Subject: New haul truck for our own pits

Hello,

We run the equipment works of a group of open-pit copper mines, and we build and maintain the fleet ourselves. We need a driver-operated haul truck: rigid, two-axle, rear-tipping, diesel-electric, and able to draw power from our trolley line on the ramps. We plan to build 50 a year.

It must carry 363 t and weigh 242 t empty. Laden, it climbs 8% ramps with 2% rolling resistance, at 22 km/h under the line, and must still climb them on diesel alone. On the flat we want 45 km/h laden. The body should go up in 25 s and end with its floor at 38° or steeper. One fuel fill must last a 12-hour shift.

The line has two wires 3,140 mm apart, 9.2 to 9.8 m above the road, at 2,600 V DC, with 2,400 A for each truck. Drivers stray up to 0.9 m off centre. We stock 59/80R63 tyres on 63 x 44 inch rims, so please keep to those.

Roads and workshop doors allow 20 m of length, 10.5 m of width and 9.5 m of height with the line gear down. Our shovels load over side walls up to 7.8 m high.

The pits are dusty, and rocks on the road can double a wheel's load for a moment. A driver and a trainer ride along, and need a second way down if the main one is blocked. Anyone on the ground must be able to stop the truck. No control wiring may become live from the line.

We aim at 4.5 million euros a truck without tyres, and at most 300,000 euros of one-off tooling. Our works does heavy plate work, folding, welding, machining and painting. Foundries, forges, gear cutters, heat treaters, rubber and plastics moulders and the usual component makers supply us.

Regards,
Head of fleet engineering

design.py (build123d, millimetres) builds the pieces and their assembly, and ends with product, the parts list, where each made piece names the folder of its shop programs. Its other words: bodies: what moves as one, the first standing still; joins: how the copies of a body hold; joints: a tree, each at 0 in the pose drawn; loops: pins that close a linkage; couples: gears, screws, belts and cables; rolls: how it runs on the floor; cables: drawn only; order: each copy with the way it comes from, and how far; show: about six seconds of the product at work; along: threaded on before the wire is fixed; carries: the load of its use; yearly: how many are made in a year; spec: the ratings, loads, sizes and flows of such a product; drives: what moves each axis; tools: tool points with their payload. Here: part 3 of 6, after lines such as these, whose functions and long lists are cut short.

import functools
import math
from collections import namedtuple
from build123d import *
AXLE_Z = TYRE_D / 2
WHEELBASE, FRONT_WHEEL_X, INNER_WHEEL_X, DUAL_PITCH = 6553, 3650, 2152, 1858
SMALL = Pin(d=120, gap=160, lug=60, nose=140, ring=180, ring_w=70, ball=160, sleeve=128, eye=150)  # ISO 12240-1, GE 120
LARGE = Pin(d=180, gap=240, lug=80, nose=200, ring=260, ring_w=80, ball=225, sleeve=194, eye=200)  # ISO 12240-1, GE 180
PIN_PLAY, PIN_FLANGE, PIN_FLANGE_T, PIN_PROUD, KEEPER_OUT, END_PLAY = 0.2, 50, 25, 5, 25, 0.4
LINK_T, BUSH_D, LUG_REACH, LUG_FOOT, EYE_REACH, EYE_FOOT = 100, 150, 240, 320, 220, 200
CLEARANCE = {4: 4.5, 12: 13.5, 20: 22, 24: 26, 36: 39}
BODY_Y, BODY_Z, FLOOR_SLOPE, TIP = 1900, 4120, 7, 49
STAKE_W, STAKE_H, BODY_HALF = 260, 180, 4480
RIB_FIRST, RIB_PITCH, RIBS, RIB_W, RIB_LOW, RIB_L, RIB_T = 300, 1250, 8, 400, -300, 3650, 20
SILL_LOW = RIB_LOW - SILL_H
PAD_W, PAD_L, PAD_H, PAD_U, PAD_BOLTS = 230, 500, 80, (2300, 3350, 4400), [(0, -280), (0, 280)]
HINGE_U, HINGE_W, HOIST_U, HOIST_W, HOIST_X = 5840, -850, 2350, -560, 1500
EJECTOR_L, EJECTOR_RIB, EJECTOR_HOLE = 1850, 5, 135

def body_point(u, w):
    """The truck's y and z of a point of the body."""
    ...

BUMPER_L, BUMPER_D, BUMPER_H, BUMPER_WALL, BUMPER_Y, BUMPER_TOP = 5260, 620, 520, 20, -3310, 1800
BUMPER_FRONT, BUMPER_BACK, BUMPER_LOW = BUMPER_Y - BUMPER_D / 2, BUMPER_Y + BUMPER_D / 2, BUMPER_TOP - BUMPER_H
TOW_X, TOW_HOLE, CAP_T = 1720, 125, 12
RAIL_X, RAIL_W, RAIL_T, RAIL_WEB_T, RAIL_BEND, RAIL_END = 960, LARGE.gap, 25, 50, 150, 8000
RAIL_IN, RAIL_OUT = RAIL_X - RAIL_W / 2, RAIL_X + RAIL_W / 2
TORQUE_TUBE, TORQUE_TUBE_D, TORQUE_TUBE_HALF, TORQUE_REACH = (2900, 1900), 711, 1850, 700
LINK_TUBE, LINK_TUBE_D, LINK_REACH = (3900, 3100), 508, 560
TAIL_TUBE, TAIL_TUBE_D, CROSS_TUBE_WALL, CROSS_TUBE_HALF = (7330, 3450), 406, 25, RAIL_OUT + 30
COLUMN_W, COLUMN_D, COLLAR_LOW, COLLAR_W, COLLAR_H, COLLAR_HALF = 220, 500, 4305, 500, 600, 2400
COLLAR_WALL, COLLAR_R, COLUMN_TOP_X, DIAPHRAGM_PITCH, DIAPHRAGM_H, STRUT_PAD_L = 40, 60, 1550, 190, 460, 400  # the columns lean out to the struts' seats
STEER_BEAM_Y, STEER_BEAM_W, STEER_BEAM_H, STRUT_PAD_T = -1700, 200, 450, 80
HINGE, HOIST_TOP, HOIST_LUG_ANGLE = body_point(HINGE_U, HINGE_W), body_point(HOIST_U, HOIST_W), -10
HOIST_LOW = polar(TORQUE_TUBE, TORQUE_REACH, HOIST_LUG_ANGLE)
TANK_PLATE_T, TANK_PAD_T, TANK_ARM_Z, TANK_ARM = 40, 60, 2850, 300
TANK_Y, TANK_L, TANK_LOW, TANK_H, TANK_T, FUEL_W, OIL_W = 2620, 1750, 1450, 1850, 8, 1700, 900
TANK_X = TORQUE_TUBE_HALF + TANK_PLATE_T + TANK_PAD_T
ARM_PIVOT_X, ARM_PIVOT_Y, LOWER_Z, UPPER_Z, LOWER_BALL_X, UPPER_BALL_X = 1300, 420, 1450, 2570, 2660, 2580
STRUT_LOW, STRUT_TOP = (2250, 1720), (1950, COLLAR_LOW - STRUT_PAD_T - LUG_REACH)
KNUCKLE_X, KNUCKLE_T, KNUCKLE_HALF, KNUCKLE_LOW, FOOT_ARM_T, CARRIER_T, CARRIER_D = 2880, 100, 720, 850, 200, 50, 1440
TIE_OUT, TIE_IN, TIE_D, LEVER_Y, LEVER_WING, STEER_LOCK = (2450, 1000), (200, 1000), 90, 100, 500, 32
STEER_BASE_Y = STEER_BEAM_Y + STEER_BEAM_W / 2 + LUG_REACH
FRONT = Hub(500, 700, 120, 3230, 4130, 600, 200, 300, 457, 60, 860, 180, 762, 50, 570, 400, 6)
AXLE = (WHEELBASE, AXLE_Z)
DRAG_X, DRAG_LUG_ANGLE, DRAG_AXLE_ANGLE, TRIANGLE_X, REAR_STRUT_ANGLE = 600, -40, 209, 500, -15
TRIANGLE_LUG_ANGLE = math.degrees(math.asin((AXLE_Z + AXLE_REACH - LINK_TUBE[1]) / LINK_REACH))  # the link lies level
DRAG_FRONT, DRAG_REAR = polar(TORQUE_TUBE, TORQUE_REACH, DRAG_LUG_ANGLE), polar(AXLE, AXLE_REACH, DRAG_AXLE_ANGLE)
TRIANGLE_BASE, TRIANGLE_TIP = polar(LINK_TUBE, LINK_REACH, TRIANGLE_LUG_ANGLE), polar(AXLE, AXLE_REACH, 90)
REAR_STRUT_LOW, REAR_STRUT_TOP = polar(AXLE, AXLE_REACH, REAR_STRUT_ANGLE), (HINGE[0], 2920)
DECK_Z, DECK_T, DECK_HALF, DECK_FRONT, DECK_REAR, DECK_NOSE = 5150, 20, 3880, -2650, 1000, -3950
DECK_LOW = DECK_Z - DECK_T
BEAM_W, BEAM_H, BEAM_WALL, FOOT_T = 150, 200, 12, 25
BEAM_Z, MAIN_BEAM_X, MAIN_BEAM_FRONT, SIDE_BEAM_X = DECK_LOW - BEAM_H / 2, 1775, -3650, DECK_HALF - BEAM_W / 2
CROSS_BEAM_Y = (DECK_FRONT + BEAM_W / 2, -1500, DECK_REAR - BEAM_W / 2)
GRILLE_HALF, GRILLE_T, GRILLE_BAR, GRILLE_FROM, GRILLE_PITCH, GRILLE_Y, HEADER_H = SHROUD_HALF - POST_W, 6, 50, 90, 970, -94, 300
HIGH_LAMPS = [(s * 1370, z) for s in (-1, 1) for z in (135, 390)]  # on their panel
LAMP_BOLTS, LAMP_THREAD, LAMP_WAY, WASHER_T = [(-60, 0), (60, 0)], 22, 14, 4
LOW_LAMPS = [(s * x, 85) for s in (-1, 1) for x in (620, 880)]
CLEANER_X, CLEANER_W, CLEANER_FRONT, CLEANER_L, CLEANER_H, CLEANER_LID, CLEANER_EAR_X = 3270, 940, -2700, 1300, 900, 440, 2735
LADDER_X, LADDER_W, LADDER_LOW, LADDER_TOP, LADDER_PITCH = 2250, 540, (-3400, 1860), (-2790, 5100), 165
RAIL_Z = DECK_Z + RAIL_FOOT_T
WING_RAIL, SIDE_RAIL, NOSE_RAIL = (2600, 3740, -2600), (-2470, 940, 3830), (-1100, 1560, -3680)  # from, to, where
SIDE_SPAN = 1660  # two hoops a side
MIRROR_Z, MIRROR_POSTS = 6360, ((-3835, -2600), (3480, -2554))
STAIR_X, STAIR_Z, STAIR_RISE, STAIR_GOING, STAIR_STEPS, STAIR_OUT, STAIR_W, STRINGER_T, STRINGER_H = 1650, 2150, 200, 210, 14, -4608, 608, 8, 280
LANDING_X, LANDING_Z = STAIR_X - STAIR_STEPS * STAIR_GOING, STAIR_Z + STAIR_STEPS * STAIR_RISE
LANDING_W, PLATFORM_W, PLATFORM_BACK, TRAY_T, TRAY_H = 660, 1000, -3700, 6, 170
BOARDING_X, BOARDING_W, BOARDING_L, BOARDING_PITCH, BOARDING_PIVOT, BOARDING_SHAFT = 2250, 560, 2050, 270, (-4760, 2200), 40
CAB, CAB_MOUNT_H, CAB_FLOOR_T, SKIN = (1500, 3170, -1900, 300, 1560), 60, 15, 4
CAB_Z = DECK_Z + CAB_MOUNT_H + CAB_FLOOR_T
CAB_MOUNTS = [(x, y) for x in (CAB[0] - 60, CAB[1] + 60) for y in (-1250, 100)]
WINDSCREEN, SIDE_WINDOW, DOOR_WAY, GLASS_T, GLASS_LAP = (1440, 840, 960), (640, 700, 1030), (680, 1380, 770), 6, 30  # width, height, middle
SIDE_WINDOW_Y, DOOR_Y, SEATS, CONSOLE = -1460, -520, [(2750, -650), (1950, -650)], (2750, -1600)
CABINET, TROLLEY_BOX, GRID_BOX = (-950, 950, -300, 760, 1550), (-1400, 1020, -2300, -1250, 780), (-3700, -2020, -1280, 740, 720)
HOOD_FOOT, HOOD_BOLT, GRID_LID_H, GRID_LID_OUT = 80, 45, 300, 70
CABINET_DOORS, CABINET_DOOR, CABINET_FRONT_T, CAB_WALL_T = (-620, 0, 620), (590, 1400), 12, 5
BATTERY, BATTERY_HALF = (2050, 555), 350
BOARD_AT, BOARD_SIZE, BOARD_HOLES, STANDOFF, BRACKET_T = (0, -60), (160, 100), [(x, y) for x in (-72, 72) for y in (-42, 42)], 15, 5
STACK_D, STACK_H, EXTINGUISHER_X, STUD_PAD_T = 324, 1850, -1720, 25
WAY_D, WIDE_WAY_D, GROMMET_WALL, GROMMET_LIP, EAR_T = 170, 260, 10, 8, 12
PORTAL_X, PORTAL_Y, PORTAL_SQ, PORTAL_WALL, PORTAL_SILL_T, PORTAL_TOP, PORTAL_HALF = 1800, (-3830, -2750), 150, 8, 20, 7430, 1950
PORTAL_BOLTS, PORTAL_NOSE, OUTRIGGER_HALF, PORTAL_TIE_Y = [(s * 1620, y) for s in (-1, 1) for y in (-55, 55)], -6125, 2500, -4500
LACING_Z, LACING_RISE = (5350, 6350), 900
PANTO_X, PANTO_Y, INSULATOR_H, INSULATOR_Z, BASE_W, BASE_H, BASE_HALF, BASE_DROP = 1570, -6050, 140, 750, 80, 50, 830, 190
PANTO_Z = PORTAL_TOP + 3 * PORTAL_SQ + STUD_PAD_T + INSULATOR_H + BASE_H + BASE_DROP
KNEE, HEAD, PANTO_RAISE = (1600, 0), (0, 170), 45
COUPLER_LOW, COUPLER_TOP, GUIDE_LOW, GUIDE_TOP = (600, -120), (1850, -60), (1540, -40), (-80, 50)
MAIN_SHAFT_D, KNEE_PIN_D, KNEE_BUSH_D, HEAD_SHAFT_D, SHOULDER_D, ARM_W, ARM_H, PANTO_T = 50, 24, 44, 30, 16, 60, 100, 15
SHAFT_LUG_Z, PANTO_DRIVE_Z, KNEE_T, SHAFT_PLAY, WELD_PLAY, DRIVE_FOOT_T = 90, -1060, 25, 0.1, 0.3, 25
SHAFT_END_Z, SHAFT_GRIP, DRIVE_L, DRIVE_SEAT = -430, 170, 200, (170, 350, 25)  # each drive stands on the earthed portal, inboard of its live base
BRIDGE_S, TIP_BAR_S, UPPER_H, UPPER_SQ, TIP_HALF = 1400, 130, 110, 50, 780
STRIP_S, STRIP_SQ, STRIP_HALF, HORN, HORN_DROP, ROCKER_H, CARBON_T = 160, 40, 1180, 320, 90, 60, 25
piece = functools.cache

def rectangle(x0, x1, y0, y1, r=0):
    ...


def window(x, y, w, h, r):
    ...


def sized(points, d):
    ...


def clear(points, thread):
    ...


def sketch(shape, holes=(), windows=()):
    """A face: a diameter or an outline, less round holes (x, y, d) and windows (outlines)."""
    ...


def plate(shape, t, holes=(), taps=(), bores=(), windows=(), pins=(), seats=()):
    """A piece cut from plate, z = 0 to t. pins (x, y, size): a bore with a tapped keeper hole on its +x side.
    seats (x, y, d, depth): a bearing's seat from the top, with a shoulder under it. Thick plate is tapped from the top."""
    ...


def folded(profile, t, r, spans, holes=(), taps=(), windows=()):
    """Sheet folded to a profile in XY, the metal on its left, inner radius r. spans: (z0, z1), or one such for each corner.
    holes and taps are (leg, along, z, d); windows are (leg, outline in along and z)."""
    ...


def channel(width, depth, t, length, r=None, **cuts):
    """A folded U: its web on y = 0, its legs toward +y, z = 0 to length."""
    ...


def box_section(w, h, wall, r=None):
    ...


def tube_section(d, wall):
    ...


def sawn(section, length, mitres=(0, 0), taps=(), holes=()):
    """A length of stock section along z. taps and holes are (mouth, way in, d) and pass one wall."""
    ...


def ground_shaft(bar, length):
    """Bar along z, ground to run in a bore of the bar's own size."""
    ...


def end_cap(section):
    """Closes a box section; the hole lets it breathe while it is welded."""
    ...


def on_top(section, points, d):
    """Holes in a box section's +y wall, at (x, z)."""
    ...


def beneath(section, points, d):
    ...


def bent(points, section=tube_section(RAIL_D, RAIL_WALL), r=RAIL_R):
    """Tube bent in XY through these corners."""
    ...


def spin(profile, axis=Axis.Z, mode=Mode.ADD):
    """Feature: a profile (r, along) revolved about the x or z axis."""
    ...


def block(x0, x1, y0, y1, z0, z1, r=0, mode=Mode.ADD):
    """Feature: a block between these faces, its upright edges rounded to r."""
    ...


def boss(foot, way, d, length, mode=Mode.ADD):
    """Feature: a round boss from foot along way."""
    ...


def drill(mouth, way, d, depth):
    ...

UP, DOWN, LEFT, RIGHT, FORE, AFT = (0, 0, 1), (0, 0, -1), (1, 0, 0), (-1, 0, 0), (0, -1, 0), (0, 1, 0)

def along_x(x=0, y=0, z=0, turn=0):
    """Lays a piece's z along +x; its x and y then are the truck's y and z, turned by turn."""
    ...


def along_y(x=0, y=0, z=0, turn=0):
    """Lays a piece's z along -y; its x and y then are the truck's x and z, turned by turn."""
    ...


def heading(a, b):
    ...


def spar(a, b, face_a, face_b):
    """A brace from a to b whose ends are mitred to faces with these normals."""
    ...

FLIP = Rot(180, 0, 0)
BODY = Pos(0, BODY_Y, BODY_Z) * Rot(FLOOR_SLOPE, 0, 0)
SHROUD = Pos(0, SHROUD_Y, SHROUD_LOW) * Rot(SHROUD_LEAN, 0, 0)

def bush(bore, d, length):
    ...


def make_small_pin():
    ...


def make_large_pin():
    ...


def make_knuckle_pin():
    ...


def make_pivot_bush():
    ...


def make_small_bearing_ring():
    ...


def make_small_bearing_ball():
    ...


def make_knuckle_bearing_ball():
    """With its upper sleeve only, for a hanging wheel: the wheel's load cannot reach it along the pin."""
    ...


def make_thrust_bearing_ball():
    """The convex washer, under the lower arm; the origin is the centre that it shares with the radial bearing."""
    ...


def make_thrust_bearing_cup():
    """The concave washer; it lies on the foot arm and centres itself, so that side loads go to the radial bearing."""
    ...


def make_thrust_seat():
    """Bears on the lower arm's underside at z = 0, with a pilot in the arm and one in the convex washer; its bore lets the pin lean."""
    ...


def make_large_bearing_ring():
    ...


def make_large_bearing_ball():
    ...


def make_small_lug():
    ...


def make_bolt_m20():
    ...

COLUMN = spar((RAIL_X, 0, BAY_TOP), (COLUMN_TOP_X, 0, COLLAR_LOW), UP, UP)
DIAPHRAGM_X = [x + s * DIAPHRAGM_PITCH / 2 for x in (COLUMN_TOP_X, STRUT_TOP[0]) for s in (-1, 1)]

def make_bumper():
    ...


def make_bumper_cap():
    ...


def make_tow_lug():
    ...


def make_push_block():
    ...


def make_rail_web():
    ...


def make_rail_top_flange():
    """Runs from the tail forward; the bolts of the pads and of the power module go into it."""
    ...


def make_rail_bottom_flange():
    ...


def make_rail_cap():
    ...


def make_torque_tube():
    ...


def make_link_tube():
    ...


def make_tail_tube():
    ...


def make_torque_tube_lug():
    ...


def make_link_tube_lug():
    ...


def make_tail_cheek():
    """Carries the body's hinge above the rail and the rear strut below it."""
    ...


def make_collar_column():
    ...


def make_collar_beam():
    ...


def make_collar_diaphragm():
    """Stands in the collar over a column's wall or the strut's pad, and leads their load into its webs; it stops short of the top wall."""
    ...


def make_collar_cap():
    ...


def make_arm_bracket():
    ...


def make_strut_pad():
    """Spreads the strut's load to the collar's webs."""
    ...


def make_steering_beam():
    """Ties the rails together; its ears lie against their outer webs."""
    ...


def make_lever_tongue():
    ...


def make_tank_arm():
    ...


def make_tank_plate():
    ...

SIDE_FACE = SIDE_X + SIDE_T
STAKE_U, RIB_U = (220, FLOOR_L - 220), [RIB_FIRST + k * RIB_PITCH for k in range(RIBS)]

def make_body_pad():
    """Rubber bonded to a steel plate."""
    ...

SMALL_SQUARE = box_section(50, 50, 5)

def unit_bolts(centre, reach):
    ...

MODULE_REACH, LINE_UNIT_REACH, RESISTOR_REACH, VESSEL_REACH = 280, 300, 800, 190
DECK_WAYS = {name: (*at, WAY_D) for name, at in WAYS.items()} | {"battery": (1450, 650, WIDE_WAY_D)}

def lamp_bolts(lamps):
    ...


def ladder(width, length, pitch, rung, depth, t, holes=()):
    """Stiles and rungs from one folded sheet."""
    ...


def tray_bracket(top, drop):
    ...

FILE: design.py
@piece
def make_landing_bracket():
    return tray_bracket(LANDING_Z - TRAY_T, 480)


@piece
def make_platform_bracket():
    return tray_bracket(STAIR_Z - TRAY_T, 290)


@piece
def make_platform_rib():
    return plate([(0, -140), (PLATFORM_W - 200, -60), (PLATFORM_W - 200, 0), (0, 0)], 12)


@piece
def make_toe_board():
    return plate(rectangle(STAIR_X, STAIR_X + PLATFORM_W, STAIR_Z - TRAY_H, STAIR_Z + 170, 10), 10)


LADDER_DRIVE_BOLTS = [(0, -95), (0, 95)]


@piece
def make_boarding_lug():
    return plate(rectangle(-70, STAIR_OUT - 10 - BOARDING_PIVOT[0], -120, 120), 20, holes=[(0, 0, BOARDING_SHAFT + WELD_PLAY)], taps=sized(LADDER_DRIVE_BOLTS, 12))


@piece
def make_boarding_ladder():
    return ladder(BOARDING_W, BOARDING_L, BOARDING_PITCH, 60, 160, 5, holes=[(0, 70, 60, BOARDING_SHAFT + WELD_PLAY), (2, 90, 60, BOARDING_SHAFT + WELD_PLAY)])


def rotary_case(d, length, shaft):
    """Feature: a rotary drive's case about z, with the room for its output."""
    boss((0, 0, 0), UP, d, length)
    drill((0, 0, 0), UP, shaft + 0.2, 30)
    drill((0, 0, 30), UP, d - 30, length - 50)


def rotary_output(d, length, shaft, reach, bore=0):
    with BuildPart() as part:
        spin([(bore / 2, -reach), (shaft / 2, -reach), (shaft / 2, 30.2), (d / 2 - 15.2, 30.2), (d / 2 - 15.2, length - 20.2), (bore / 2, length - 20.2)])
    return part.part


@piece
def make_ladder_drive_case():
    with BuildPart() as part:
        extrude(sketch(sized(LADDER_DRIVE_BOLTS, 22), clear(LADDER_DRIVE_BOLTS, 12)), 10, dir=UP)
        rotary_case(130, 220, BOARDING_SHAFT + 20)
    return part.part


@piece
def make_ladder_drive_output():
    return rotary_output(130, 220, BOARDING_SHAFT + 20, -1, BOARDING_SHAFT - SHAFT_PLAY - 0.04)


@piece
def make_boarding_shaft():
    return ground_shaft(BOARDING_SHAFT, BOARDING_W + 250)


@piece
def make_mirror_post():
    return sawn(SMALL_SQUARE, MIRROR_Z - RAIL_Z + 280)


@piece
def make_stud_pad():
    """Gives a stud its full thread on a thin wall."""
    return plate(100, STUD_PAD_T, taps=[(0, 0, 20)])


@piece
def make_stack_flange():
    return plate(STACK_D + 140, DECK_T, holes=[(0, 0, STACK_D - 20)])


@piece
def make_exhaust_stack():
    return sawn(tube_section(STACK_D, 5), STACK_H, (0, 30))


# ================================================================ Bought fittings: each stands on z = 0 with its stud below
def stud(d, length):
    boss((0, 0, 0), DOWN, d, length)


def lamp(w, h, depth, bolted=False):
    """Screwed in by its stud, or bolted from behind."""
    with BuildPart() as part:
        block(-w / 2, w / 2, -h / 2, h / 2, 0, depth, 25)
        fillet(part.edges().group_by(Axis.Z)[-1], 12)
        if bolted:
            for x, y in LAMP_BOLTS:
                drill((x, y, 0), UP, 12, LAMP_THREAD)
        else:
            stud(12, CAP_T)
    return part.part


@piece
def make_headlamp():
    return lamp(230, 150, 90, bolted=True)


@piece
def make_fog_lamp():
    return lamp(200, 140, 90, bolted=True)


@piece
def make_reversing_lamp():
    return lamp(200, 140, 90)


@piece
def make_indicator():
    return lamp(150, 150, 80)


@piece
def make_tail_lamp():
    return lamp(200, 150, 80)


@piece
def make_number_display():
    return lamp(760, 260, 40)


@piece
def make_mirror():
    with BuildPart() as part:
        boss((0, 0, 0), UP, 50, 170)
        block(-35, 35, -280, 280, 160, 460, 25)
        stud(20, 20)
    return part.part


def grommet(hole):
    """Lines a hole in the deck; drawn a little over size, it grips."""
    r = hole / 2
    with BuildPart() as part:
        spin([(r - GROMMET_WALL, -DECK_T), (r + 0.3, -DECK_T), (r + 0.3, 0), (r + GROMMET_LIP, 0), (r + GROMMET_LIP, 5), (r - GROMMET_WALL, 5)])
    return part.part


@piece
def make_grommet():
    return grommet(WAY_D)


@piece
def make_wide_grommet():
    return grommet(WIDE_WAY_D)


@piece
def make_sensor():
    with BuildPart() as part:
        spin([(0, -20), (6, -20), (6, 0), (22, 0), (22, 35), (9, 35), (9, 55), (0, 55)])
    return part.part


@piece
def make_stop_station():
    with BuildPart() as part:
        block(-170, 170, -55, 55, 0, 60, 10)
        boss((110, 0, 60), UP, 30, 20)
        boss((110, 0, 80), UP, 40, 19)
        for x in (-110, 0):
            boss((x, 0, 60), UP, 50, 25)
        stud(20, 20)
    return part.part


def bottle(d, height, foot):
    """Feature: a pressure vessel with domed top and valve."""
    r = d / 2
    spin([(0, foot), (r, foot), (r, height - r), (0.85 * r, height - 0.55 * r), (0.5 * r, height - 0.25 * r), (25, height - 0.15 * r), (25, height + 40), (0, height + 40)])


def standing_vessel(d, height):
    with BuildPart() as part:
        extrude(sketch([(0, -VESSEL_REACH, 22), (0, 0, d / 2), (0, VESSEL_REACH, 22), (0, 0, d / 2)], clear(unit_bolts((0, 0), VESSEL_REACH), 20)), 20, dir=UP)
        bottle(d - 4, height, 20)
    return part.part


@piece
def make_suppressant_cylinder():
    return standing_vessel(330, 760)


@piece
def make_accumulator():
    return standing_vessel(300, 1480)


@piece
def make_extinguisher():
    """Stands upright along z, on a bracket whose stud points to +y."""
    with BuildPart() as part:
        bottle(150, 480, 0)
        block(-50, 50, 40, 85, 0, 160)
        boss((0, 85, 40), AFT, 20, 20)
    return part.part


CLEANER_EARS = [(x - CLEANER_X, y - CLEANER_FRONT) for x in (CLEANER_EAR_X, SIDE_BEAM_X) for y in CROSS_BEAM_Y[:2]]
DISPLAY_Z = -720


@piece
def make_air_cleaner():
    """Two elements side by side under their lids, with dust cups below; it hangs from z = 0."""
    with BuildPart() as part:
        block(-CLEANER_W / 2, CLEANER_W / 2, 0, CLEANER_L, -CLEANER_H, 0, 40)
        for s in (-1, 1):
            boss((s * 240, 0, -340), FORE, CLEANER_LID, 50)
            drill((s * 240, -50, -340), AFT, 130, 30)
        for x in (-320, 0, 320):
            boss((x, 160, -CLEANER_H), DOWN, 200, 70)
            boss((x, 160, -CLEANER_H), DOWN, 80, 150)
        for x, y in CLEANER_EARS:
            block(min(x - 35, 0), max(x + 35, 0), y - 50, y + 50, -EAR_T, 0)
            drill((x, y, 0), DOWN, CLEARANCE[12], EAR_T)
        drill((0, 0, DISPLAY_Z), AFT, 12, 20)
    return part.part


# ================================================================ Cab
CAB_W, CAB_L, CAB_H = CAB[1] - CAB[0], CAB[3] - CAB[2], CAB[4]
STOOL_BOLTS = [(x, y + s * 190) for x, y in SEATS for s in (-1, 1)] + [(CONSOLE[0] + s * 330, CONSOLE[1]) for s in (-1, 1)]
DOOR_BOLTS = [(0, s * (DOOR_WAY[1] / 2 + 22)) for s in (-1, 1)]


@piece
def make_cab_mount():
    with BuildPart() as part:
        boss((0, 0, 0), UP, 100, CAB_MOUNT_H)
        drill((0, 0, CAB_MOUNT_H), DOWN, 20, 35)
        stud(20, DECK_T)
    return part.part


@piece
def make_cab_floor():
    return plate(rectangle(CAB[0] - 110, CAB[1] + 110, CAB[2] - 20, CAB[3] + 20, 40), CAB_FLOOR_T, holes=[*clear(CAB_MOUNTS, 20), DECK_WAYS["cab"]], taps=sized(STOOL_BOLTS, 12))


@piece
def make_cab_wall():
    """Right side, front and left side."""
    windows, holes = [(1, window(CAB_W / 2, WINDSCREEN[2], *WINDSCREEN[:2], 60))], []
    for leg, along in ((0, lambda y: CAB[3] - y), (2, lambda y: y - CAB[2])):
        windows += [(leg, window(along(SIDE_WINDOW_Y), SIDE_WINDOW[2], *SIDE_WINDOW[:2], 60)), (leg, window(along(DOOR_Y), DOOR_WAY[2], *DOOR_WAY[:2], 60))]
        holes += [(leg, along(DOOR_Y), DOOR_WAY[2] + z, CLEARANCE[12]) for _, z in DOOR_BOLTS]
    return folded([(0, CAB_L), (0, 0), (CAB_W, 0), (CAB_W, CAB_L)], CAB_WALL_T, 20, (0, CAB_H), windows=windows, holes=holes)


@piece
def make_cab_back():
    return plate(rectangle(0, CAB_W, 0, CAB_H), 5)


@piece
def make_cab_roof():
    return folded([(CAB_L + 60, 0), (-130, 0), (-190, -50)][::-1], 6, 20, (-30, CAB_W + 30))


@piece
def make_cab_foot():
    return plate(rectangle(-40, 60, -60, 60), 10, holes=clear([(0, 0)], 20))


def pane(size):
    return plate(window(0, 0, size[0] + 2 * GLASS_LAP, size[1] + 2 * GLASS_LAP, 80), GLASS_T)


@piece
def make_windscreen():
    return pane(WINDSCREEN)


@piece
def make_side_window():
    return pane(SIDE_WINDOW)


DOOR_GLASS, DOOR_GLASS_AT = (500, 620), 280


@piece
def make_cab_door():
    with BuildPart() as part:
        extrude(sketch(window(0, 0, DOOR_WAY[0] + 80, DOOR_WAY[1] + 90, 70), clear(DOOR_BOLTS, 12), [window(0, DOOR_GLASS_AT, *DOOR_GLASS, 50)]), 12, dir=UP)
        block(-90, 90, -170, -130, 12, 45, 10)
    return part.part


@piece
def make_door_glass():
    return pane(DOOR_GLASS)


@piece
def make_seat():
    with BuildPart() as part:
        extrude(sketch(window(0, 0, 300, 440, 30), clear([(0, -190), (0, 190)], 12)), 10, dir=UP)
        block(-140, 140, -140, 140, 10, 360, 30)
        block(-250, 250, -160, 160, 360, 470, 60)
        block(-240, 240, 60, 165, 470, 1080, 45)
        block(-130, 130, 70, 160, 1080, 1270, 40)
    return part.part


@piece
def make_console():
    """Dashboard with stop button, column and steering wheel."""
    with BuildPart() as part:
        extrude(sketch(window(0, 0, 720, 160, 20), clear([(-330, 0), (330, 0)], 12)), 10, dir=UP)
        block(-290, 290, -200, 120, 10, 700, 30)
        boss((220, 0, 700), UP, 40, 35)
        boss((0, 60, 620), (0, 1, 1), 70, 330)
        boss((0, 280, 840), (0, 1, 1), 380, 30)
    return part.part


# ================================================================ Cabinets
def hood(length, height, depth, bolts, windows=()):
    """Two sides and a roof from one sheet, with a foot turned out on each side; z = 0 to depth."""
    f = HOOD_FOOT
    profile = [(length + f, SKIN), (length, SKIN), (length, height), (0, height), (0, SKIN), (-f, SKIN)]
    holes = [(leg, along, z, CLEARANCE[20]) for leg, along in ((0, f - HOOD_BOLT), (4, HOOD_BOLT)) for z in (bolts, depth - bolts)]
    return folded(profile, SKIN, 6, (0, depth), holes=holes, windows=windows)


def box_hood(box, windows=()):
    return hood(box[1] - box[0], box[4], box[3] - box[2], 120, windows)


def box_end(box, t=SKIN, **cuts):
    return plate([(box[0], 0), (box[1], 0), (box[1] - 10, box[4] - 10, 10), (box[0] + 10, box[4] - 10, 10)], t, **cuts)


def louvres(x, z, width, count, pitch=70):
    return [window(x, z + k * pitch, width, pitch / 2, 0) for k in range(count)]


CABINET_DOOR_BOLTS = [(x, z) for x in (-200, 200) for z in (-670, 670)]
LINE_GLANDS = [(-550, 180), (-950, 180)]


@piece
def make_cabinet_hood():
    return box_hood(CABINET)


@piece
def make_cabinet_front():
    middle = CABINET[4] / 2
    return box_end(CABINET, CABINET_FRONT_T, windows=[window(x, middle, CABINET_DOOR[0] - 80, CABINET_DOOR[1] - 130, 20) for x in CABINET_DOORS], taps=[(at + x, middle + z, 12) for at in CABINET_DOORS for x, z in CABINET_DOOR_BOLTS])


@piece
def make_cabinet_back():
    return box_end(CABINET, windows=[w for x in CABINET_DOORS for w in louvres(x, 1100, 400, 4)])


@piece
def make_cabinet_panel():
    return plate(window(0, 0, *CABINET_DOOR, 15), SKIN, holes=clear(CABINET_DOOR_BOLTS, 12))


@piece
def make_trolley_box_hood():
    return box_hood(TROLLEY_BOX)


@piece
def make_trolley_box_front():
    return box_end(TROLLEY_BOX, holes=sized(LINE_GLANDS, WAY_D))


@piece
def make_trolley_box_back():
    return box_end(TROLLEY_BOX, windows=[w for x in (-800, 400) for w in louvres(x, 400, 500, 4)])


GRID_W, GRID_L = GRID_BOX[1] - GRID_BOX[0], GRID_BOX[3] - GRID_BOX[2]


@piece
def make_grid_box_hood():
    return hood(GRID_L, GRID_BOX[4], GRID_W, 150, [(2, window(GRID_L / 2, GRID_W / 2, GRID_L - 400, GRID_W - 400, 60))])


@piece
def make_grid_box_side():
    return box_end((0, GRID_L, 0, 0, GRID_BOX[4]), windows=[w for y in (1, 3, 5) for w in louvres(y * GRID_L / 6, 120, 560, 6, 95)])


@piece
def make_grid_box_lid():
    return channel(GRID_L + 2 * GRID_LID_OUT, GRID_LID_H, SKIN, GRID_W + 2 * SKIN)


@piece
def make_grid_lid_end():
    half = GRID_L / 2 + GRID_LID_OUT
    return plate([(-half, -40), (half, -40), (half - 14, GRID_LID_H - 14, 14), (14 - half, GRID_LID_H - 14, 14)], SKIN)


def footed(reach, half_width):
    """Feature: a base plate with a bolt hole ahead of the unit and one behind it."""
    extrude(sketch(window(0, 0, 2 * half_width, 2 * reach + 70, 20), clear(unit_bolts((0, 0), reach), 20)), 20, dir=UP)


def power_module(height):
    with BuildPart() as part:
        footed(MODULE_REACH, 240)
        block(-240, 240, -60, 230, 20, height, 15)
        for x in (-150, 0, 150):
            for z in (250, 550, 850):
                boss((x, -60, z), FORE, 120, 170)
    return part.part


@piece
def make_inverter():
    return power_module(1350)


@piece
def make_rectifier():
    with BuildPart() as part:
        footed(MODULE_REACH, 60)
        block(-260, 260, -230, 120, 20, 1100, 15)
    return part.part


@piece
def make_battery_box():
    with BuildPart() as part:
        footed(MODULE_REACH, BATTERY_HALF)
        block(-BATTERY_HALF, BATTERY_HALF, -230, 230, 20, 480, 15)
        boss((0, 0, 480), UP, 70, 40)
    return part.part


@piece
def make_line_breaker():
    with BuildPart() as part:
        footed(LINE_UNIT_REACH, 350)
        block(-350, 350, -230, 230, 20, 330, 20)
        block(-280, 280, -90, 90, 330, 680, 10)
    return part.part


@piece
def make_line_choke():
    with BuildPart() as part:
        footed(LINE_UNIT_REACH, 450)
        block(-430, 430, -120, 120, 20, 660, 10)
        for x in (-230, 230):
            boss((x, 0, 130), UP, 440, 420)
    return part.part


@piece
def make_resistor_grid():
    with BuildPart() as part:
        footed(RESISTOR_REACH, 520)
        for k in range(7):
            block(-520 + k * 120, -440 + k * 120, -720, 720, 20, 660)
        for y in (-370, 370):
            boss((-520, y, 350), LEFT, 90, 850)
            boss((320, y, 350), LEFT, 620, 380)
    return part.part


BOARD_Z = 400


@piece
def make_board_bracket():
    """Its upright stands at x = 0, with the foot behind it; z runs across."""
    taps = [(0, 100 - y, x, 4) for x, y in BOARD_HOLES]
    return folded([(0, BOARD_Z + 100), (0, 0), (100, 0)], BRACKET_T, 8, (-110, 110), holes=[(1, 60, z, CLEARANCE[12]) for z in (-70, 70)], taps=taps)


@piece
def make_board_standoff():
    with BuildPart() as part:
        with BuildSketch():
            RegularPolygon(3.5, 6, major_radius=False)
        extrude(amount=STANDOFF)
        drill((0, 0, STANDOFF), DOWN, 4, 9)
        stud(4, 6)
    return part.part


@piece
def make_board_screw():
    with BuildPart() as part:
        spin([(0, -8), (2, -8), (2, 0), (4, 0), (4, 1.4), (2.5, 3.1), (0, 3.1)])
    return part.part


@piece
def make_interlock_board():
    return plate(rectangle(-BOARD_SIZE[0] / 2, BOARD_SIZE[0] / 2, -BOARD_SIZE[1] / 2, BOARD_SIZE[1] / 2), 1.6, holes=sized(BOARD_HOLES, 4.3))


# ================================================================ Trolley portal
PORTAL = box_section(PORTAL_SQ, PORTAL_SQ, PORTAL_WALL)
HALF_SQ, SILL_TOP = PORTAL_SQ / 2, DECK_Z + PORTAL_SILL_T
POST_IN = PORTAL_X - HALF_SQ
LACING = spar((0, PORTAL_Y[0] + HALF_SQ, 0), (0, PORTAL_Y[1] - HALF_SQ, LACING_RISE), AFT, AFT)
SWAY_BRACE = spar((-1250, 0, SILL_TOP), (POST_IN, 0, PORTAL_TOP - 90), UP, LEFT)
KNEE_BRACE = spar((POST_IN, PORTAL_Y[1], PORTAL_TOP - 480), (POST_IN - 460, PORTAL_Y[1], PORTAL_TOP), LEFT, UP)
NOSE_BRACE = spar((PORTAL_X, PORTAL_Y[0] - HALF_SQ, 6980), (OUTRIGGER_HALF - 100, PANTO_Y + HALF_SQ, PORTAL_TOP + 2.5 * PORTAL_SQ), AFT, AFT)
LINTELS = [*((y, PORTAL_TOP + HALF_SQ) for y in PORTAL_Y), (PORTAL_TIE_Y, PORTAL_TOP + 5 * HALF_SQ)]
PANTO_BEAMS = [(PANTO_Y + s, PORTAL_TOP + 5 * HALF_SQ) for s in (0, COUPLER_LOW[0])]
INSULATOR_X = [s * PANTO_X + z for s in (-1, 1) for z in (-INSULATOR_Z, INSULATOR_Z)]


@piece
def make_portal_sill():
    return plate(window(0, 0, 2 * PORTAL_X + 180, 190, 10), PORTAL_SILL_T, holes=clear(PORTAL_BOLTS, 20))


@piece
def make_portal_post():
    return sawn(PORTAL, PORTAL_TOP - SILL_TOP)


@piece
def make_portal_lintel():
    return sawn(PORTAL, 2 * PORTAL_HALF)


@piece
def make_portal_jib():
    return sawn(PORTAL, PORTAL_Y[1] + HALF_SQ - PORTAL_NOSE)


@piece
def make_pantograph_beam():
    return sawn(PORTAL, 2 * OUTRIGGER_HALF)


@piece
def make_portal_cap():
    return end_cap(PORTAL)


@piece
def make_portal_lacing():
    return sawn(tube_section(48, 4), LACING.length, LACING.mitres)


@piece
def make_sway_brace():
    return sawn(tube_section(34, 3), SWAY_BRACE.length, SWAY_BRACE.mitres)


@piece
def make_knee_brace():
    return sawn(tube_section(76, 5), KNEE_BRACE.length, KNEE_BRACE.mitres)


@piece
def make_nose_brace():
    return sawn(tube_section(76, 5), NOSE_BRACE.length, NOSE_BRACE.mitres)


# ================================================================ Pantograph
BASE, UPPER_BAR = box_section(BASE_W, BASE_H, 5), box_section(UPPER_SQ, UPPER_SQ, 3)
ARM_FROM, ARM_TO, BRIDGE_HALF = -60, 1430, 130
UPPER_TUBE = spar((BRIDGE_S - UPPER_SQ / 2, UPPER_H, BRIDGE_HALF - 40), (TIP_BAR_S + UPPER_SQ / 2, UPPER_H, TIP_HALF - 120), LEFT, LEFT)
DRIVE_FEET = (-40, 240)  # along the drive's axis
SHRINK_BORE = MAIN_SHAFT_D - SHAFT_PLAY - 0.04
RUN = 0.5  # side play of the linkage


@piece
def make_insulator():
    sheds = [(r, z + dz) for z in range(25, 110, 30) for r, dz in ((40, 0), (75, 0), (75, 6), (40, 20))]
    with BuildPart() as part:
        spin([(0, -20), (10, -20), (10, 0), (55, 0), (55, 15), (40, 15), *sheds, (40, INSULATOR_H), (10, INSULATOR_H), (10, INSULATOR_H - 40), (0, INSULATOR_H - 40)])
    return part.part


@piece
def make_base_bar():
    return plate(window(0, 0, BASE_W, 2 * BASE_HALF, 10), BASE_H, holes=clear([(0, s * INSULATOR_Z) for s in (-1, 1)], 20))


@piece
def make_base_tie():
    return sawn(BASE, COUPLER_LOW[0] - BASE_W)


@piece
def make_shaft_lug():
    return plate([(-30, -BASE_DROP), (30, -BASE_DROP), (0, 0, MAIN_SHAFT_D)], 20, bores=[(0, 0, MAIN_SHAFT_D)])


@piece
def make_coupler_lug():
    drop = BASE_DROP + COUPLER_LOW[1]
    return plate([(-30, -drop), (30, -drop), (0, 0, 25)], KNEE_T, taps=[(0, 0, 12)])


@piece
def make_main_shaft():
    return ground_shaft(MAIN_SHAFT_D, SHAFT_LUG_Z + 30 - SHAFT_END_Z)


@piece
def make_lower_boom():
    section = box_section(ARM_H, ARM_W, 5)
    return sawn(section, ARM_TO - ARM_FROM, holes=on_top(section, [(0, -ARM_FROM)], MAIN_SHAFT_D) + beneath(section, [(0, -ARM_FROM)], MAIN_SHAFT_D))


@piece
def make_knee_fork():
    return plate([(ARM_TO - 150, -40), (*GUIDE_LOW, 24), (*KNEE, 40), (ARM_TO - 150, 40)], PANTO_T, bores=[(*KNEE, KNEE_PIN_D)], taps=[(*GUIDE_LOW, 12)])


def shoulder_screw(d, length, thread, thread_l, head, head_h):
    """ISO 7379; z = 0 is the face of its shoulder."""
    with BuildPart() as part:
        spin([(0, -thread_l), (thread / 2, -thread_l), (thread / 2, 0), (d / 2, 0), (d / 2, length), (head / 2, length), (head / 2, length + head_h), (0, length + head_h)])
    return part.part


@piece
def make_knee_pin():
    return shoulder_screw(KNEE_PIN_D, ARM_W + 2 * PANTO_T, 20, 27, 36, 16)


@piece
def make_knee_bush():
    return bush(KNEE_PIN_D + 0.15, KNEE_BUSH_D, ARM_W - END_PLAY)


@piece
def make_knee_lever():
    face = BRIDGE_S + UPPER_SQ / 2
    return plate([(*KNEE, 42), (*COUPLER_TOP, 26), (KNEE[0] + 20, 75), (face, UPPER_H + 20), (face, UPPER_H - 20)], KNEE_T, bores=[(*KNEE, KNEE_BUSH_D)], taps=[(*COUPLER_TOP, 12)])


@piece
def make_knee_bridge():
    return sawn(UPPER_BAR, 2 * BRIDGE_HALF)


@piece
def make_upper_tube():
    return sawn(tube_section(34, 3), UPPER_TUBE.length, UPPER_TUBE.mitres)


@piece
def make_tip_bar():
    return sawn(UPPER_BAR, 2 * TIP_HALF)


@piece
def make_tip_lug():
    return plate([(TIP_BAR_S, UPPER_H, 38), (*HEAD, 32)], PANTO_T, bores=[(*HEAD, HEAD_SHAFT_D)])


@piece
def make_head_shaft():
    return ground_shaft(HEAD_SHAFT_D, 2 * (TIP_HALF + 2 * PANTO_T + 10))


@piece
def make_rocker():
    reach = STRIP_S + STRIP_SQ / 2 + 10
    return plate([(0, 0, 34), (reach, ROCKER_H - 25), (reach, ROCKER_H), (-reach, ROCKER_H), (-reach, ROCKER_H - 25)], PANTO_T, holes=[(0, 0, HEAD_SHAFT_D + WELD_PLAY)])


@piece
def make_head_crank():
    return plate([(*HEAD, 30), (*GUIDE_TOP, 22)], PANTO_T, holes=[(*HEAD, HEAD_SHAFT_D + WELD_PLAY)], taps=[(*GUIDE_TOP, 12)])


@piece
def make_strip_carrier():
    return bent([(-STRIP_HALF - HORN, -HORN_DROP), (-STRIP_HALF, 0), (STRIP_HALF, 0), (STRIP_HALF + HORN, -HORN_DROP)], box_section(STRIP_SQ, STRIP_SQ, 3), 400)

@piece
def make_carbon_strip():
    return plate([(-STRIP_HALF + 70, 0), (STRIP_HALF - 70, 0), (STRIP_HALF - 150, CARBON_T), (-STRIP_HALF + 150, CARBON_T)], STRIP_SQ)


def flat_rod(a, b, half):
    length = math.dist(a, b)
    return plate([(0, 0, half), (length, 0, half)], PANTO_T, bores=[(0, 0, SHOULDER_D + 0.1), (length, 0, SHOULDER_D + 0.1)])


@piece
def make_coupling_rod():
    return flat_rod(COUPLER_LOW, COUPLER_TOP, 17)


@piece
def make_guide_rod():
    return flat_rod(GUIDE_LOW, GUIDE_TOP, 15)


SHOULDER_L = PANTO_T + 2 * RUN


@piece
def make_shoulder_screw():
    return shoulder_screw(SHOULDER_D, SHOULDER_L, 12, 18, 24, 11)


@piece
def make_pantograph_drive_case():
    """Bevel gearing about z, with its motor and brake pointing forward; a shaft enters from either side."""
    with BuildPart() as part:
        block(-80, 80, DRIVE_FOOT_T - BASE_DROP, 0, 0, DRIVE_L)
        extrude(Plane.XZ.offset(BASE_DROP - DRIVE_FOOT_T) * sketch(rectangle(-40, 40, DRIVE_FEET[0] - 25, DRIVE_FEET[1] + 25), clear([(0, z) for z in DRIVE_FEET], 20)), DRIVE_FOOT_T, dir=FORE)
        boss((80, -95, DRIVE_L / 2), LEFT, 130, 280)
        boss((0, 0, 0), UP, 190, DRIVE_L)
        drill((0, 0, 0), UP, 80.2, DRIVE_L)
        drill((0, 0, 30), UP, 160, DRIVE_L - 60)
    return part.part


@piece
def make_pantograph_drive_output():
    return rotary_output(190, DRIVE_L - 10, 80, 10, SHRINK_BORE)


@piece
def make_insulating_shaft():
    """A glass-epoxy tube with sheds, between a live hub on the main shaft and an earthed journal in the drive; z = 0 is the drive's face."""
    end, journal, fitting, tube = PANTO_DRIVE_Z - SHAFT_END_Z, (MAIN_SHAFT_D - SHAFT_PLAY) / 2, 55, 45
    hub = [(0, end), (SHRINK_BORE / 2, end), (SHRINK_BORE / 2, end - SHAFT_GRIP), (fitting, end - SHAFT_GRIP), (fitting, end + 50), (tube, end + 50)]
    sheds = [(r, z + dz) for z in range(-215, -70, 30) for r, dz in ((tube, 0), (75, 7), (75, 13), (tube, 20))]
    with BuildPart() as part:
        spin([*hub, *sheds, (tube, -65), (fitting, -65), (fitting, -15), (journal, -15), (journal, DRIVE_L - 30), (0, DRIVE_L - 30)])
    return part.part


@piece
def make_drive_post():
    return sawn(PORTAL, STUD_PAD_T + INSULATOR_H + BASE_H - DRIVE_SEAT[2])


@piece
def make_drive_seat():
    """Closes the post, and is left bare under the drive, which it earths; the shims that line the drive up are left out"""
    return plate(window(0, 0, *DRIVE_SEAT[:2], 10), DRIVE_SEAT[2], holes=[(0, 0, 30)], taps=[(0, z - DRIVE_L / 2, 20) for z in DRIVE_FEET])


# ================================================================ Putting it together
def mirrored(place, part, flip):
    """Where a piece lies on the other side of the truck; flip names the piece's axis across its own plane of symmetry."""
    k, plane = "xyz".index(flip), Plane(place)
    axes = [Vector(-a.X, a.Y, a.Z) for a in (plane.x_dir, plane.y_dir, plane.z_dir)]
    origin = Vector(-plane.origin.X, plane.origin.Y, plane.origin.Z) + axes[k] * 2 * (tuple(part.bounding_box().center())[k] if part else 0)
    axes[k] = -axes[k]
    return Location(Plane(origin, x_dir=axes[0], z_dir=axes[2]))


BODIES, COUNT = {"frame": []}, {}


def fit(make, places, body="frame", twin=None):
    """Copies of a piece at these places, entered under their body. twin: the same again on the right; {} in the body's name is the side."""
    part, name = make(), make.__name__[5:].replace("_", " ").capitalize().replace(" m1", " M1").replace(" m2", " M2").replace(" m3", " M3")
    places = places if isinstance(places, list) else [places]
    sides = [("left", p) for p in places] + [("right", mirrored(p, part if twin == "z" else None, twin)) for p in places if twin]
    for side, _ in sides:
        COUNT[name] = COUNT.get(name, 0) + 1
        BODIES.setdefault(body.format(side), []).append(f"{name}-{COUNT[name]}")
    return [p * part for _, p in sides]


def at_each(place, points, z=0):
    return [place * Pos(x, y, z) for x, y in points]


def lugs(joint, size):
    return [joint * Pos(0, 0, size.gap / 2), joint * Pos(0, 0, -size.gap / 2 - size.lug)]


def eye(joint, t=LINK_T):
    return joint * Pos(0, 0, -t / 2)


def pin(joint, size):
    return joint * Pos(0, 0, size.gap / 2 + size.lug)


def keeper(joint, size):
    return pin(joint, size) * Pos(size.d / 2 + KEEPER_OUT, 0, PIN_FLANGE_T)


def pinned(joints, size, make, where=pin):
    return [copy for joint, body, twin in joints for copy in fit(make, where(joint, size), body, twin)]


def centred(joints, make):
    return [copy for joint, body, twin in joints for copy in fit(make, joint, body, twin)]


# A joint's frame has z along its pin, toward the pin's flange, and x toward the keeper bolt.
LOWER_PIVOTS, UPPER_PIVOTS = ([along_y(ARM_PIVOT_X, -ARM_PIVOT_Y, z), along_y(ARM_PIVOT_X, ARM_PIVOT_Y, z) * FLIP] for z in (LOWER_Z, UPPER_Z))
LOWER_BALL, UPPER_BALL = Pos(LOWER_BALL_X, 0, LOWER_Z), Pos(UPPER_BALL_X, 0, UPPER_Z)
TIE_OUTER, TIE_INNER = Pos(*TIE_OUT, LOWER_Z), [Pos(s * TIE_IN[0], TIE_IN[1], LOWER_Z) for s in (1, -1)]
STRUT_FOOT, STRUT_HEAD = along_y(STRUT_LOW[0], 0, STRUT_LOW[1]), along_y(STRUT_TOP[0], 0, STRUT_TOP[1], -90)
STEER_BASE, LEVER_PIVOT = Pos(LEVER_WING, STEER_BASE_Y, LOWER_Z) * Rot(0, 0, 90), Pos(0, LEVER_Y, LOWER_Z)
DRAG_HEAD, DRAG_FOOT = along_x(DRAG_X, *DRAG_FRONT, DRAG_LUG_ANGLE) * FLIP, along_x(DRAG_X, *DRAG_REAR, DRAG_AXLE_ANGLE) * FLIP
TRIANGLE_ROOT, TRIANGLE_APEX = along_x(TRIANGLE_X, *TRIANGLE_BASE, TRIANGLE_LUG_ANGLE) * FLIP, along_x(0, *TRIANGLE_TIP, 90)
REAR_STRUT_FOOT, REAR_STRUT_HEAD = along_x(RAIL_X, *REAR_STRUT_LOW, REAR_STRUT_ANGLE), along_x(RAIL_X, *REAR_STRUT_TOP)
HINGE_JOINT, HOIST_FOOT = along_x(RAIL_X, *HINGE), along_x(HOIST_X, *HOIST_LOW, HOIST_LUG_ANGLE)
HOIST_HEAD = BODY * along_x(HOIST_X, HOIST_U, HOIST_W, -90)
EJECTOR_X, EJECTOR_AT = INNER_WHEEL_X + DUAL_PITCH / 2, body_point(RIB_U[EJECTOR_RIB], RIB_LOW - LUG_REACH)
EJECTOR_JOINT = along_x(EJECTOR_X, *EJECTOR_AT, FLOOR_SLOPE - 90)

# Each joint with the body that holds its pin, and how it is mirrored
SMALL_BALLS = [*((j, "frame", "y") for j in LOWER_PIVOTS + UPPER_PIVOTS), (UPPER_BALL, "{} knuckle", "y"), (TIE_OUTER, "{} knuckle", "y"), *((j, "lever", None) for j in TIE_INNER)]
SMALL_RINGS = [*((j, "{} lower arm", "y") for j in LOWER_PIVOTS), *((j, "{} upper arm", "y") for j in UPPER_PIVOTS), (UPPER_BALL, "{} upper arm", "y"), (TIE_OUTER, "{} tie rod", "y"), (TIE_INNER[0], "{} tie rod", "y"), (LOWER_BALL, "{} lower arm", "y")]
KNUCKLE_PINS = [(LOWER_BALL, "{} knuckle", "y")]
SMALL_PINS = [*SMALL_BALLS, (STRUT_FOOT, "{} lower arm", "y"), (STRUT_HEAD, "frame", "y"), (STEER_BASE, "frame", "y"), *((Pos(x, LEVER_Y, LOWER_Z), "lever", None) for x in (LEVER_WING, -LEVER_WING, 0)), (EJECTOR_JOINT, "body", "y")]
LARGE_BALLS = [(DRAG_HEAD, "frame", "y"), (DRAG_FOOT, "axle", "y"), (TRIANGLE_ROOT, "frame", "y"), (TRIANGLE_APEX, "axle", None), (REAR_STRUT_HEAD, "frame", "y"), (REAR_STRUT_FOOT, "axle", "y"), (HINGE_JOINT, "frame", "y")]
LARGE_RINGS = [(j, body, twin) for (j, _, twin), body in zip(LARGE_BALLS, ["{} drag link", "{} drag link", "triangle", "triangle", "{} rear strut", "{} rear strut rod", "body"])]
LARGE_PINS = [*LARGE_BALLS, (HOIST_FOOT, "frame", "y"), (HOIST_HEAD, "body", "y")]

FRONT_AXLE, REAR_AXLE = along_x(0, 0, AXLE_Z), along_x(0, *AXLE)
FRONT_STRUT_AT = along_y(STRUT_TOP[0], 0, STRUT_TOP[1], heading(STRUT_TOP, STRUT_LOW))
REAR_STRUT_AT = along_x(RAIL_X, *REAR_STRUT_TOP, heading(REAR_STRUT_TOP, REAR_STRUT_LOW))
HOIST_AT = along_x(HOIST_X, *HOIST_LOW, heading(HOIST_LOW, HOIST_TOP))
PADS = [BODY * Pos(RAIL_X, u, SILL_LOW - PAD_H) for u in PAD_U]
APEX = along_x(LARGE.ring_w / 2, *TRIANGLE_TIP)
CARRIER_X = KNUCKLE_X + KNUCKLE_T
FRONT_HUB_IN = FRONT.inner + FRONT.bearing_w - FRONT.ring_t
FILLERS = [Pos(s * (TANK_X + w - 250), TANK_Y + TANK_L / 2, TANK_LOW + TANK_H + TANK_T) for s, w in ((1, FUEL_W), (-1, OIL_W))]
BOARDING = along_x(BOARDING_X, *BOARDING_PIVOT)
LADDER_DRIVE = BOARDING * Pos(0, 0, BOARDING_W / 2 + 30)
LADDER_AT = Pos(LADDER_X, *LADDER_LOW) * Rot(heading(LADDER_LOW, LADDER_TOP) - 90, 0, 0)
GRILLE_AT = [SHROUD * along_y(0, GRILLE_Y, GRILLE_FROM + GRILLE_BAR + k * GRILLE_PITCH) for k in range(3)]
BEHIND_LAMPS = [p * FLIP for p in at_each(GRILLE_AT[2], lamp_bolts(HIGH_LAMPS)) + at_each(GRILLE_AT[0], lamp_bolts(LOW_LAMPS))]
CLEANER_AT = [Pos(s * CLEANER_X, CLEANER_FRONT, DECK_LOW - BEAM_H) for s in (1, -1)]
DECK, SIDE_HOOPS = Pos(0, 0, DECK_Z), (SIDE_RAIL[0], SIDE_RAIL[1] - SIDE_SPAN)
MIRROR_PADS = [Pos(*p, MIRROR_Z) * Rot(0, 0, turn) * Pos(0, 25) * Rot(-90, 0, 0) for p, turn in zip(MIRROR_POSTS, (90, 0))]
CAB_SIDES = [Location(Plane((x, 0, CAB_Z), x_dir=(0, s, 0), z_dir=(s, 0, 0))) for x, s in ((CAB[0], -1), (CAB[1], 1))]
CAB_DOORS = [side * Pos(s * DOOR_Y, DOOR_WAY[2]) for side, s in zip(CAB_SIDES, (-1, 1))]
CABINET_PANELS = [along_y(x, CABINET[2] - CABINET_FRONT_T, DECK_Z + CABINET[4] / 2) for x in CABINET_DOORS]
BOARD_FACE = along_y(BOARD_AT[0], BOARD_AT[1], DECK_Z + BOARD_Z)
PANTOGRAPHS = {"left": along_x(PANTO_X, PANTO_Y, PANTO_Z), "right": along_x(-PANTO_X, PANTO_Y, PANTO_Z)}
PANTO_DRIVE, PANTO_DRIVE_X = PANTOGRAPHS["left"] * Pos(0, 0, PANTO_DRIVE_Z) * Rot(0, 180, 0), PANTO_X + PANTO_DRIVE_Z - DRIVE_L / 2
BASE_Y = -BASE_DROP - BASE_H / 2
ROD_Z, GUIDE_Z = KNEE_T / 2, ARM_W / 2 + PANTO_T


def front(x, turn=0):
    return FRONT_AXLE * Pos(0, 0, x) * Rot(0, 0, turn)


def rear(x, turn=0):
    return REAR_AXLE * Pos(0, 0, x) * Rot(0, 0, turn)


def inward(place):
    return place * Rot(0, 180, 0)


def panto(make, places, body="frame"):
    """The same copies on both pantographs."""
    places = places if isinstance(places, list) else [places]
    return [copy for side, at in PANTOGRAPHS.items() for copy in fit(make, [at * p for p in places], body.format(side))]


def rod_between(a, b, z):
    return Pos(*a, z + RUN) * Rot(0, 0, heading(a, b))


def on_side(u, w, turn):
    """A channel on the body's left side, running from (u, w) at this angle."""
    return BODY * Location(Plane((SIDE_FACE + STAKE_H, u, w), x_dir=(0, math.sin(math.radians(turn)), -math.cos(math.radians(turn))), z_dir=(0, math.cos(math.radians(turn)), math.sin(math.radians(turn)))))


if __name__ == "__main__":
    assembly = Compound(children=[
        *fit(make_rail_web, [along_x(RAIL_IN), along_x(RAIL_OUT - RAIL_WEB_T)], twin="z"),  # Rail web
        *fit(make_rail_top_flange, along_x(RAIL_IN + RAIL_WEB_T), twin="z"),  # Rail top flange
        *fit(make_rail_bottom_flange, along_x(RAIL_IN + RAIL_WEB_T), twin="z"),  # Rail bottom flange
        *fit(make_rail_cap, along_y(0, RAIL_END + RAIL_T), twin="z"),  # Rail cap
        *fit(make_torque_tube, along_x(-TORQUE_TUBE_HALF, *TORQUE_TUBE)),  # Torque tube
        *fit(make_link_tube, along_x(-CROSS_TUBE_HALF, *LINK_TUBE)),  # Link tube
        *fit(make_tail_tube, along_x(-CROSS_TUBE_HALF, *TAIL_TUBE)),  # Tail tube
        *fit(make_torque_tube_lug, lugs(DRAG_HEAD, LARGE) + lugs(HOIST_FOOT, LARGE), twin="z"),  # Torque tube lug
        *fit(make_link_tube_lug, lugs(TRIANGLE_ROOT, LARGE), twin="z"),  # Link tube lug
        *fit(make_tail_cheek, lugs(HINGE_JOINT, LARGE), twin="z"),  # Tail cheek
        *fit(make_bumper, along_x(-BUMPER_L / 2, BUMPER_Y, BUMPER_TOP - BUMPER_H / 2)),  # Bumper
        *fit(make_bumper_cap, along_x(BUMPER_L / 2, BUMPER_Y, BUMPER_TOP - BUMPER_H / 2), twin="z"),  # Bumper cap
        *fit(make_tow_lug, along_x(TOW_X - 50, BUMPER_FRONT + 260, BUMPER_LOW - 110, -90), twin="z"),  # Tow lug
        *fit(make_push_block, along_y(0, BUMPER_FRONT, BUMPER_TOP - BUMPER_H / 2 - 40)),  # Push block
        *fit(make_collar_column, COLUMN.place, twin="y"),  # Collar column
        *fit(make_collar_beam, along_x(-COLLAR_HALF, 0, COLLAR_LOW + COLLAR_H / 2)),  # Collar beam
        *fit(make_collar_diaphragm, [along_x(x - COLLAR_WALL / 2, 0, COLLAR_LOW + COLLAR_WALL) for x in DIAPHRAGM_X], twin="z"),  # Collar diaphragm
        *fit(make_collar_cap, along_x(COLLAR_HALF, 0, COLLAR_LOW + COLLAR_H / 2), twin="z"),  # Collar cap
        *fit(make_strut_pad, Pos(STRUT_TOP[0], 0, COLLAR_LOW - STRUT_PAD_T), twin="x"),  # Strut pad
        *fit(make_arm_bracket, [along_y(0, s * ARM_PIVOT_Y + y) for s in (-1, 1) for y in (-SMALL.gap / 2, SMALL.gap / 2 + SMALL.lug)], twin="z"),  # Arm bracket
        *fit(make_steering_beam, along_y(0, STEER_BEAM_Y + STEER_BEAM_W / 2)),  # Steering beam
        *fit(make_lever_tongue, eye(LEVER_PIVOT * Rot(0, 0, 90))),  # Lever tongue
        *fit(make_small_lug, lugs(STRUT_HEAD, SMALL) + lugs(STEER_BASE, SMALL), twin="z"),  # Small lug
        *fit(make_tank_arm, along_x(RAIL_OUT, TORQUE_TUBE[0], TANK_ARM_Z - 200), twin="x"),  # Tank arm
        *fit(make_tank_plate, along_x(TORQUE_TUBE_HALF, *TORQUE_TUBE), twin="z"),  # Tank plate
        *fit(make_body_pad, PADS, twin="y"),  # Body pad
        *fit(make_bolt_m20, [p for pad in PADS for p in at_each(pad, PAD_BOLTS, 20)], twin="y"),  # Bolt M20
        # pins and bearings
        *pinned(SMALL_PINS, SMALL, make_small_pin),  # Small pin
        *pinned(KNUCKLE_PINS, SMALL, make_knuckle_pin),  # Knuckle pin
        *pinned(LARGE_PINS, LARGE, make_large_pin),  # Large pin
        *pinned(SMALL_PINS + KNUCKLE_PINS, SMALL, make_bolt_m20, keeper),  # Bolt M20
        *pinned(LARGE_PINS, LARGE, make_bolt_m20, keeper),  # Bolt M20
        *centred(SMALL_BALLS, make_small_bearing_ball),  # Small bearing ball
        *centred(SMALL_RINGS, make_small_bearing_ring),  # Small bearing ring
        *centred(KNUCKLE_PINS, make_knuckle_bearing_ball),  # Knuckle bearing ball
        *fit(make_thrust_seat, eye(LOWER_BALL), "{} lower arm", "y"),  # Thrust seat
        *fit(make_thrust_bearing_ball, LOWER_BALL, "{} lower arm", "y"),  # Thrust bearing ball
        *centred(KNUCKLE_PINS, make_thrust_bearing_cup),  # Thrust bearing cup
        *centred(LARGE_BALLS, make_large_bearing_ball),  # Large bearing ball
        *centred(LARGE_RINGS, make_large_bearing_ring),  # Large bearing ring
        *fit(make_pivot_bush, LEVER_PIVOT),  # Pivot bush
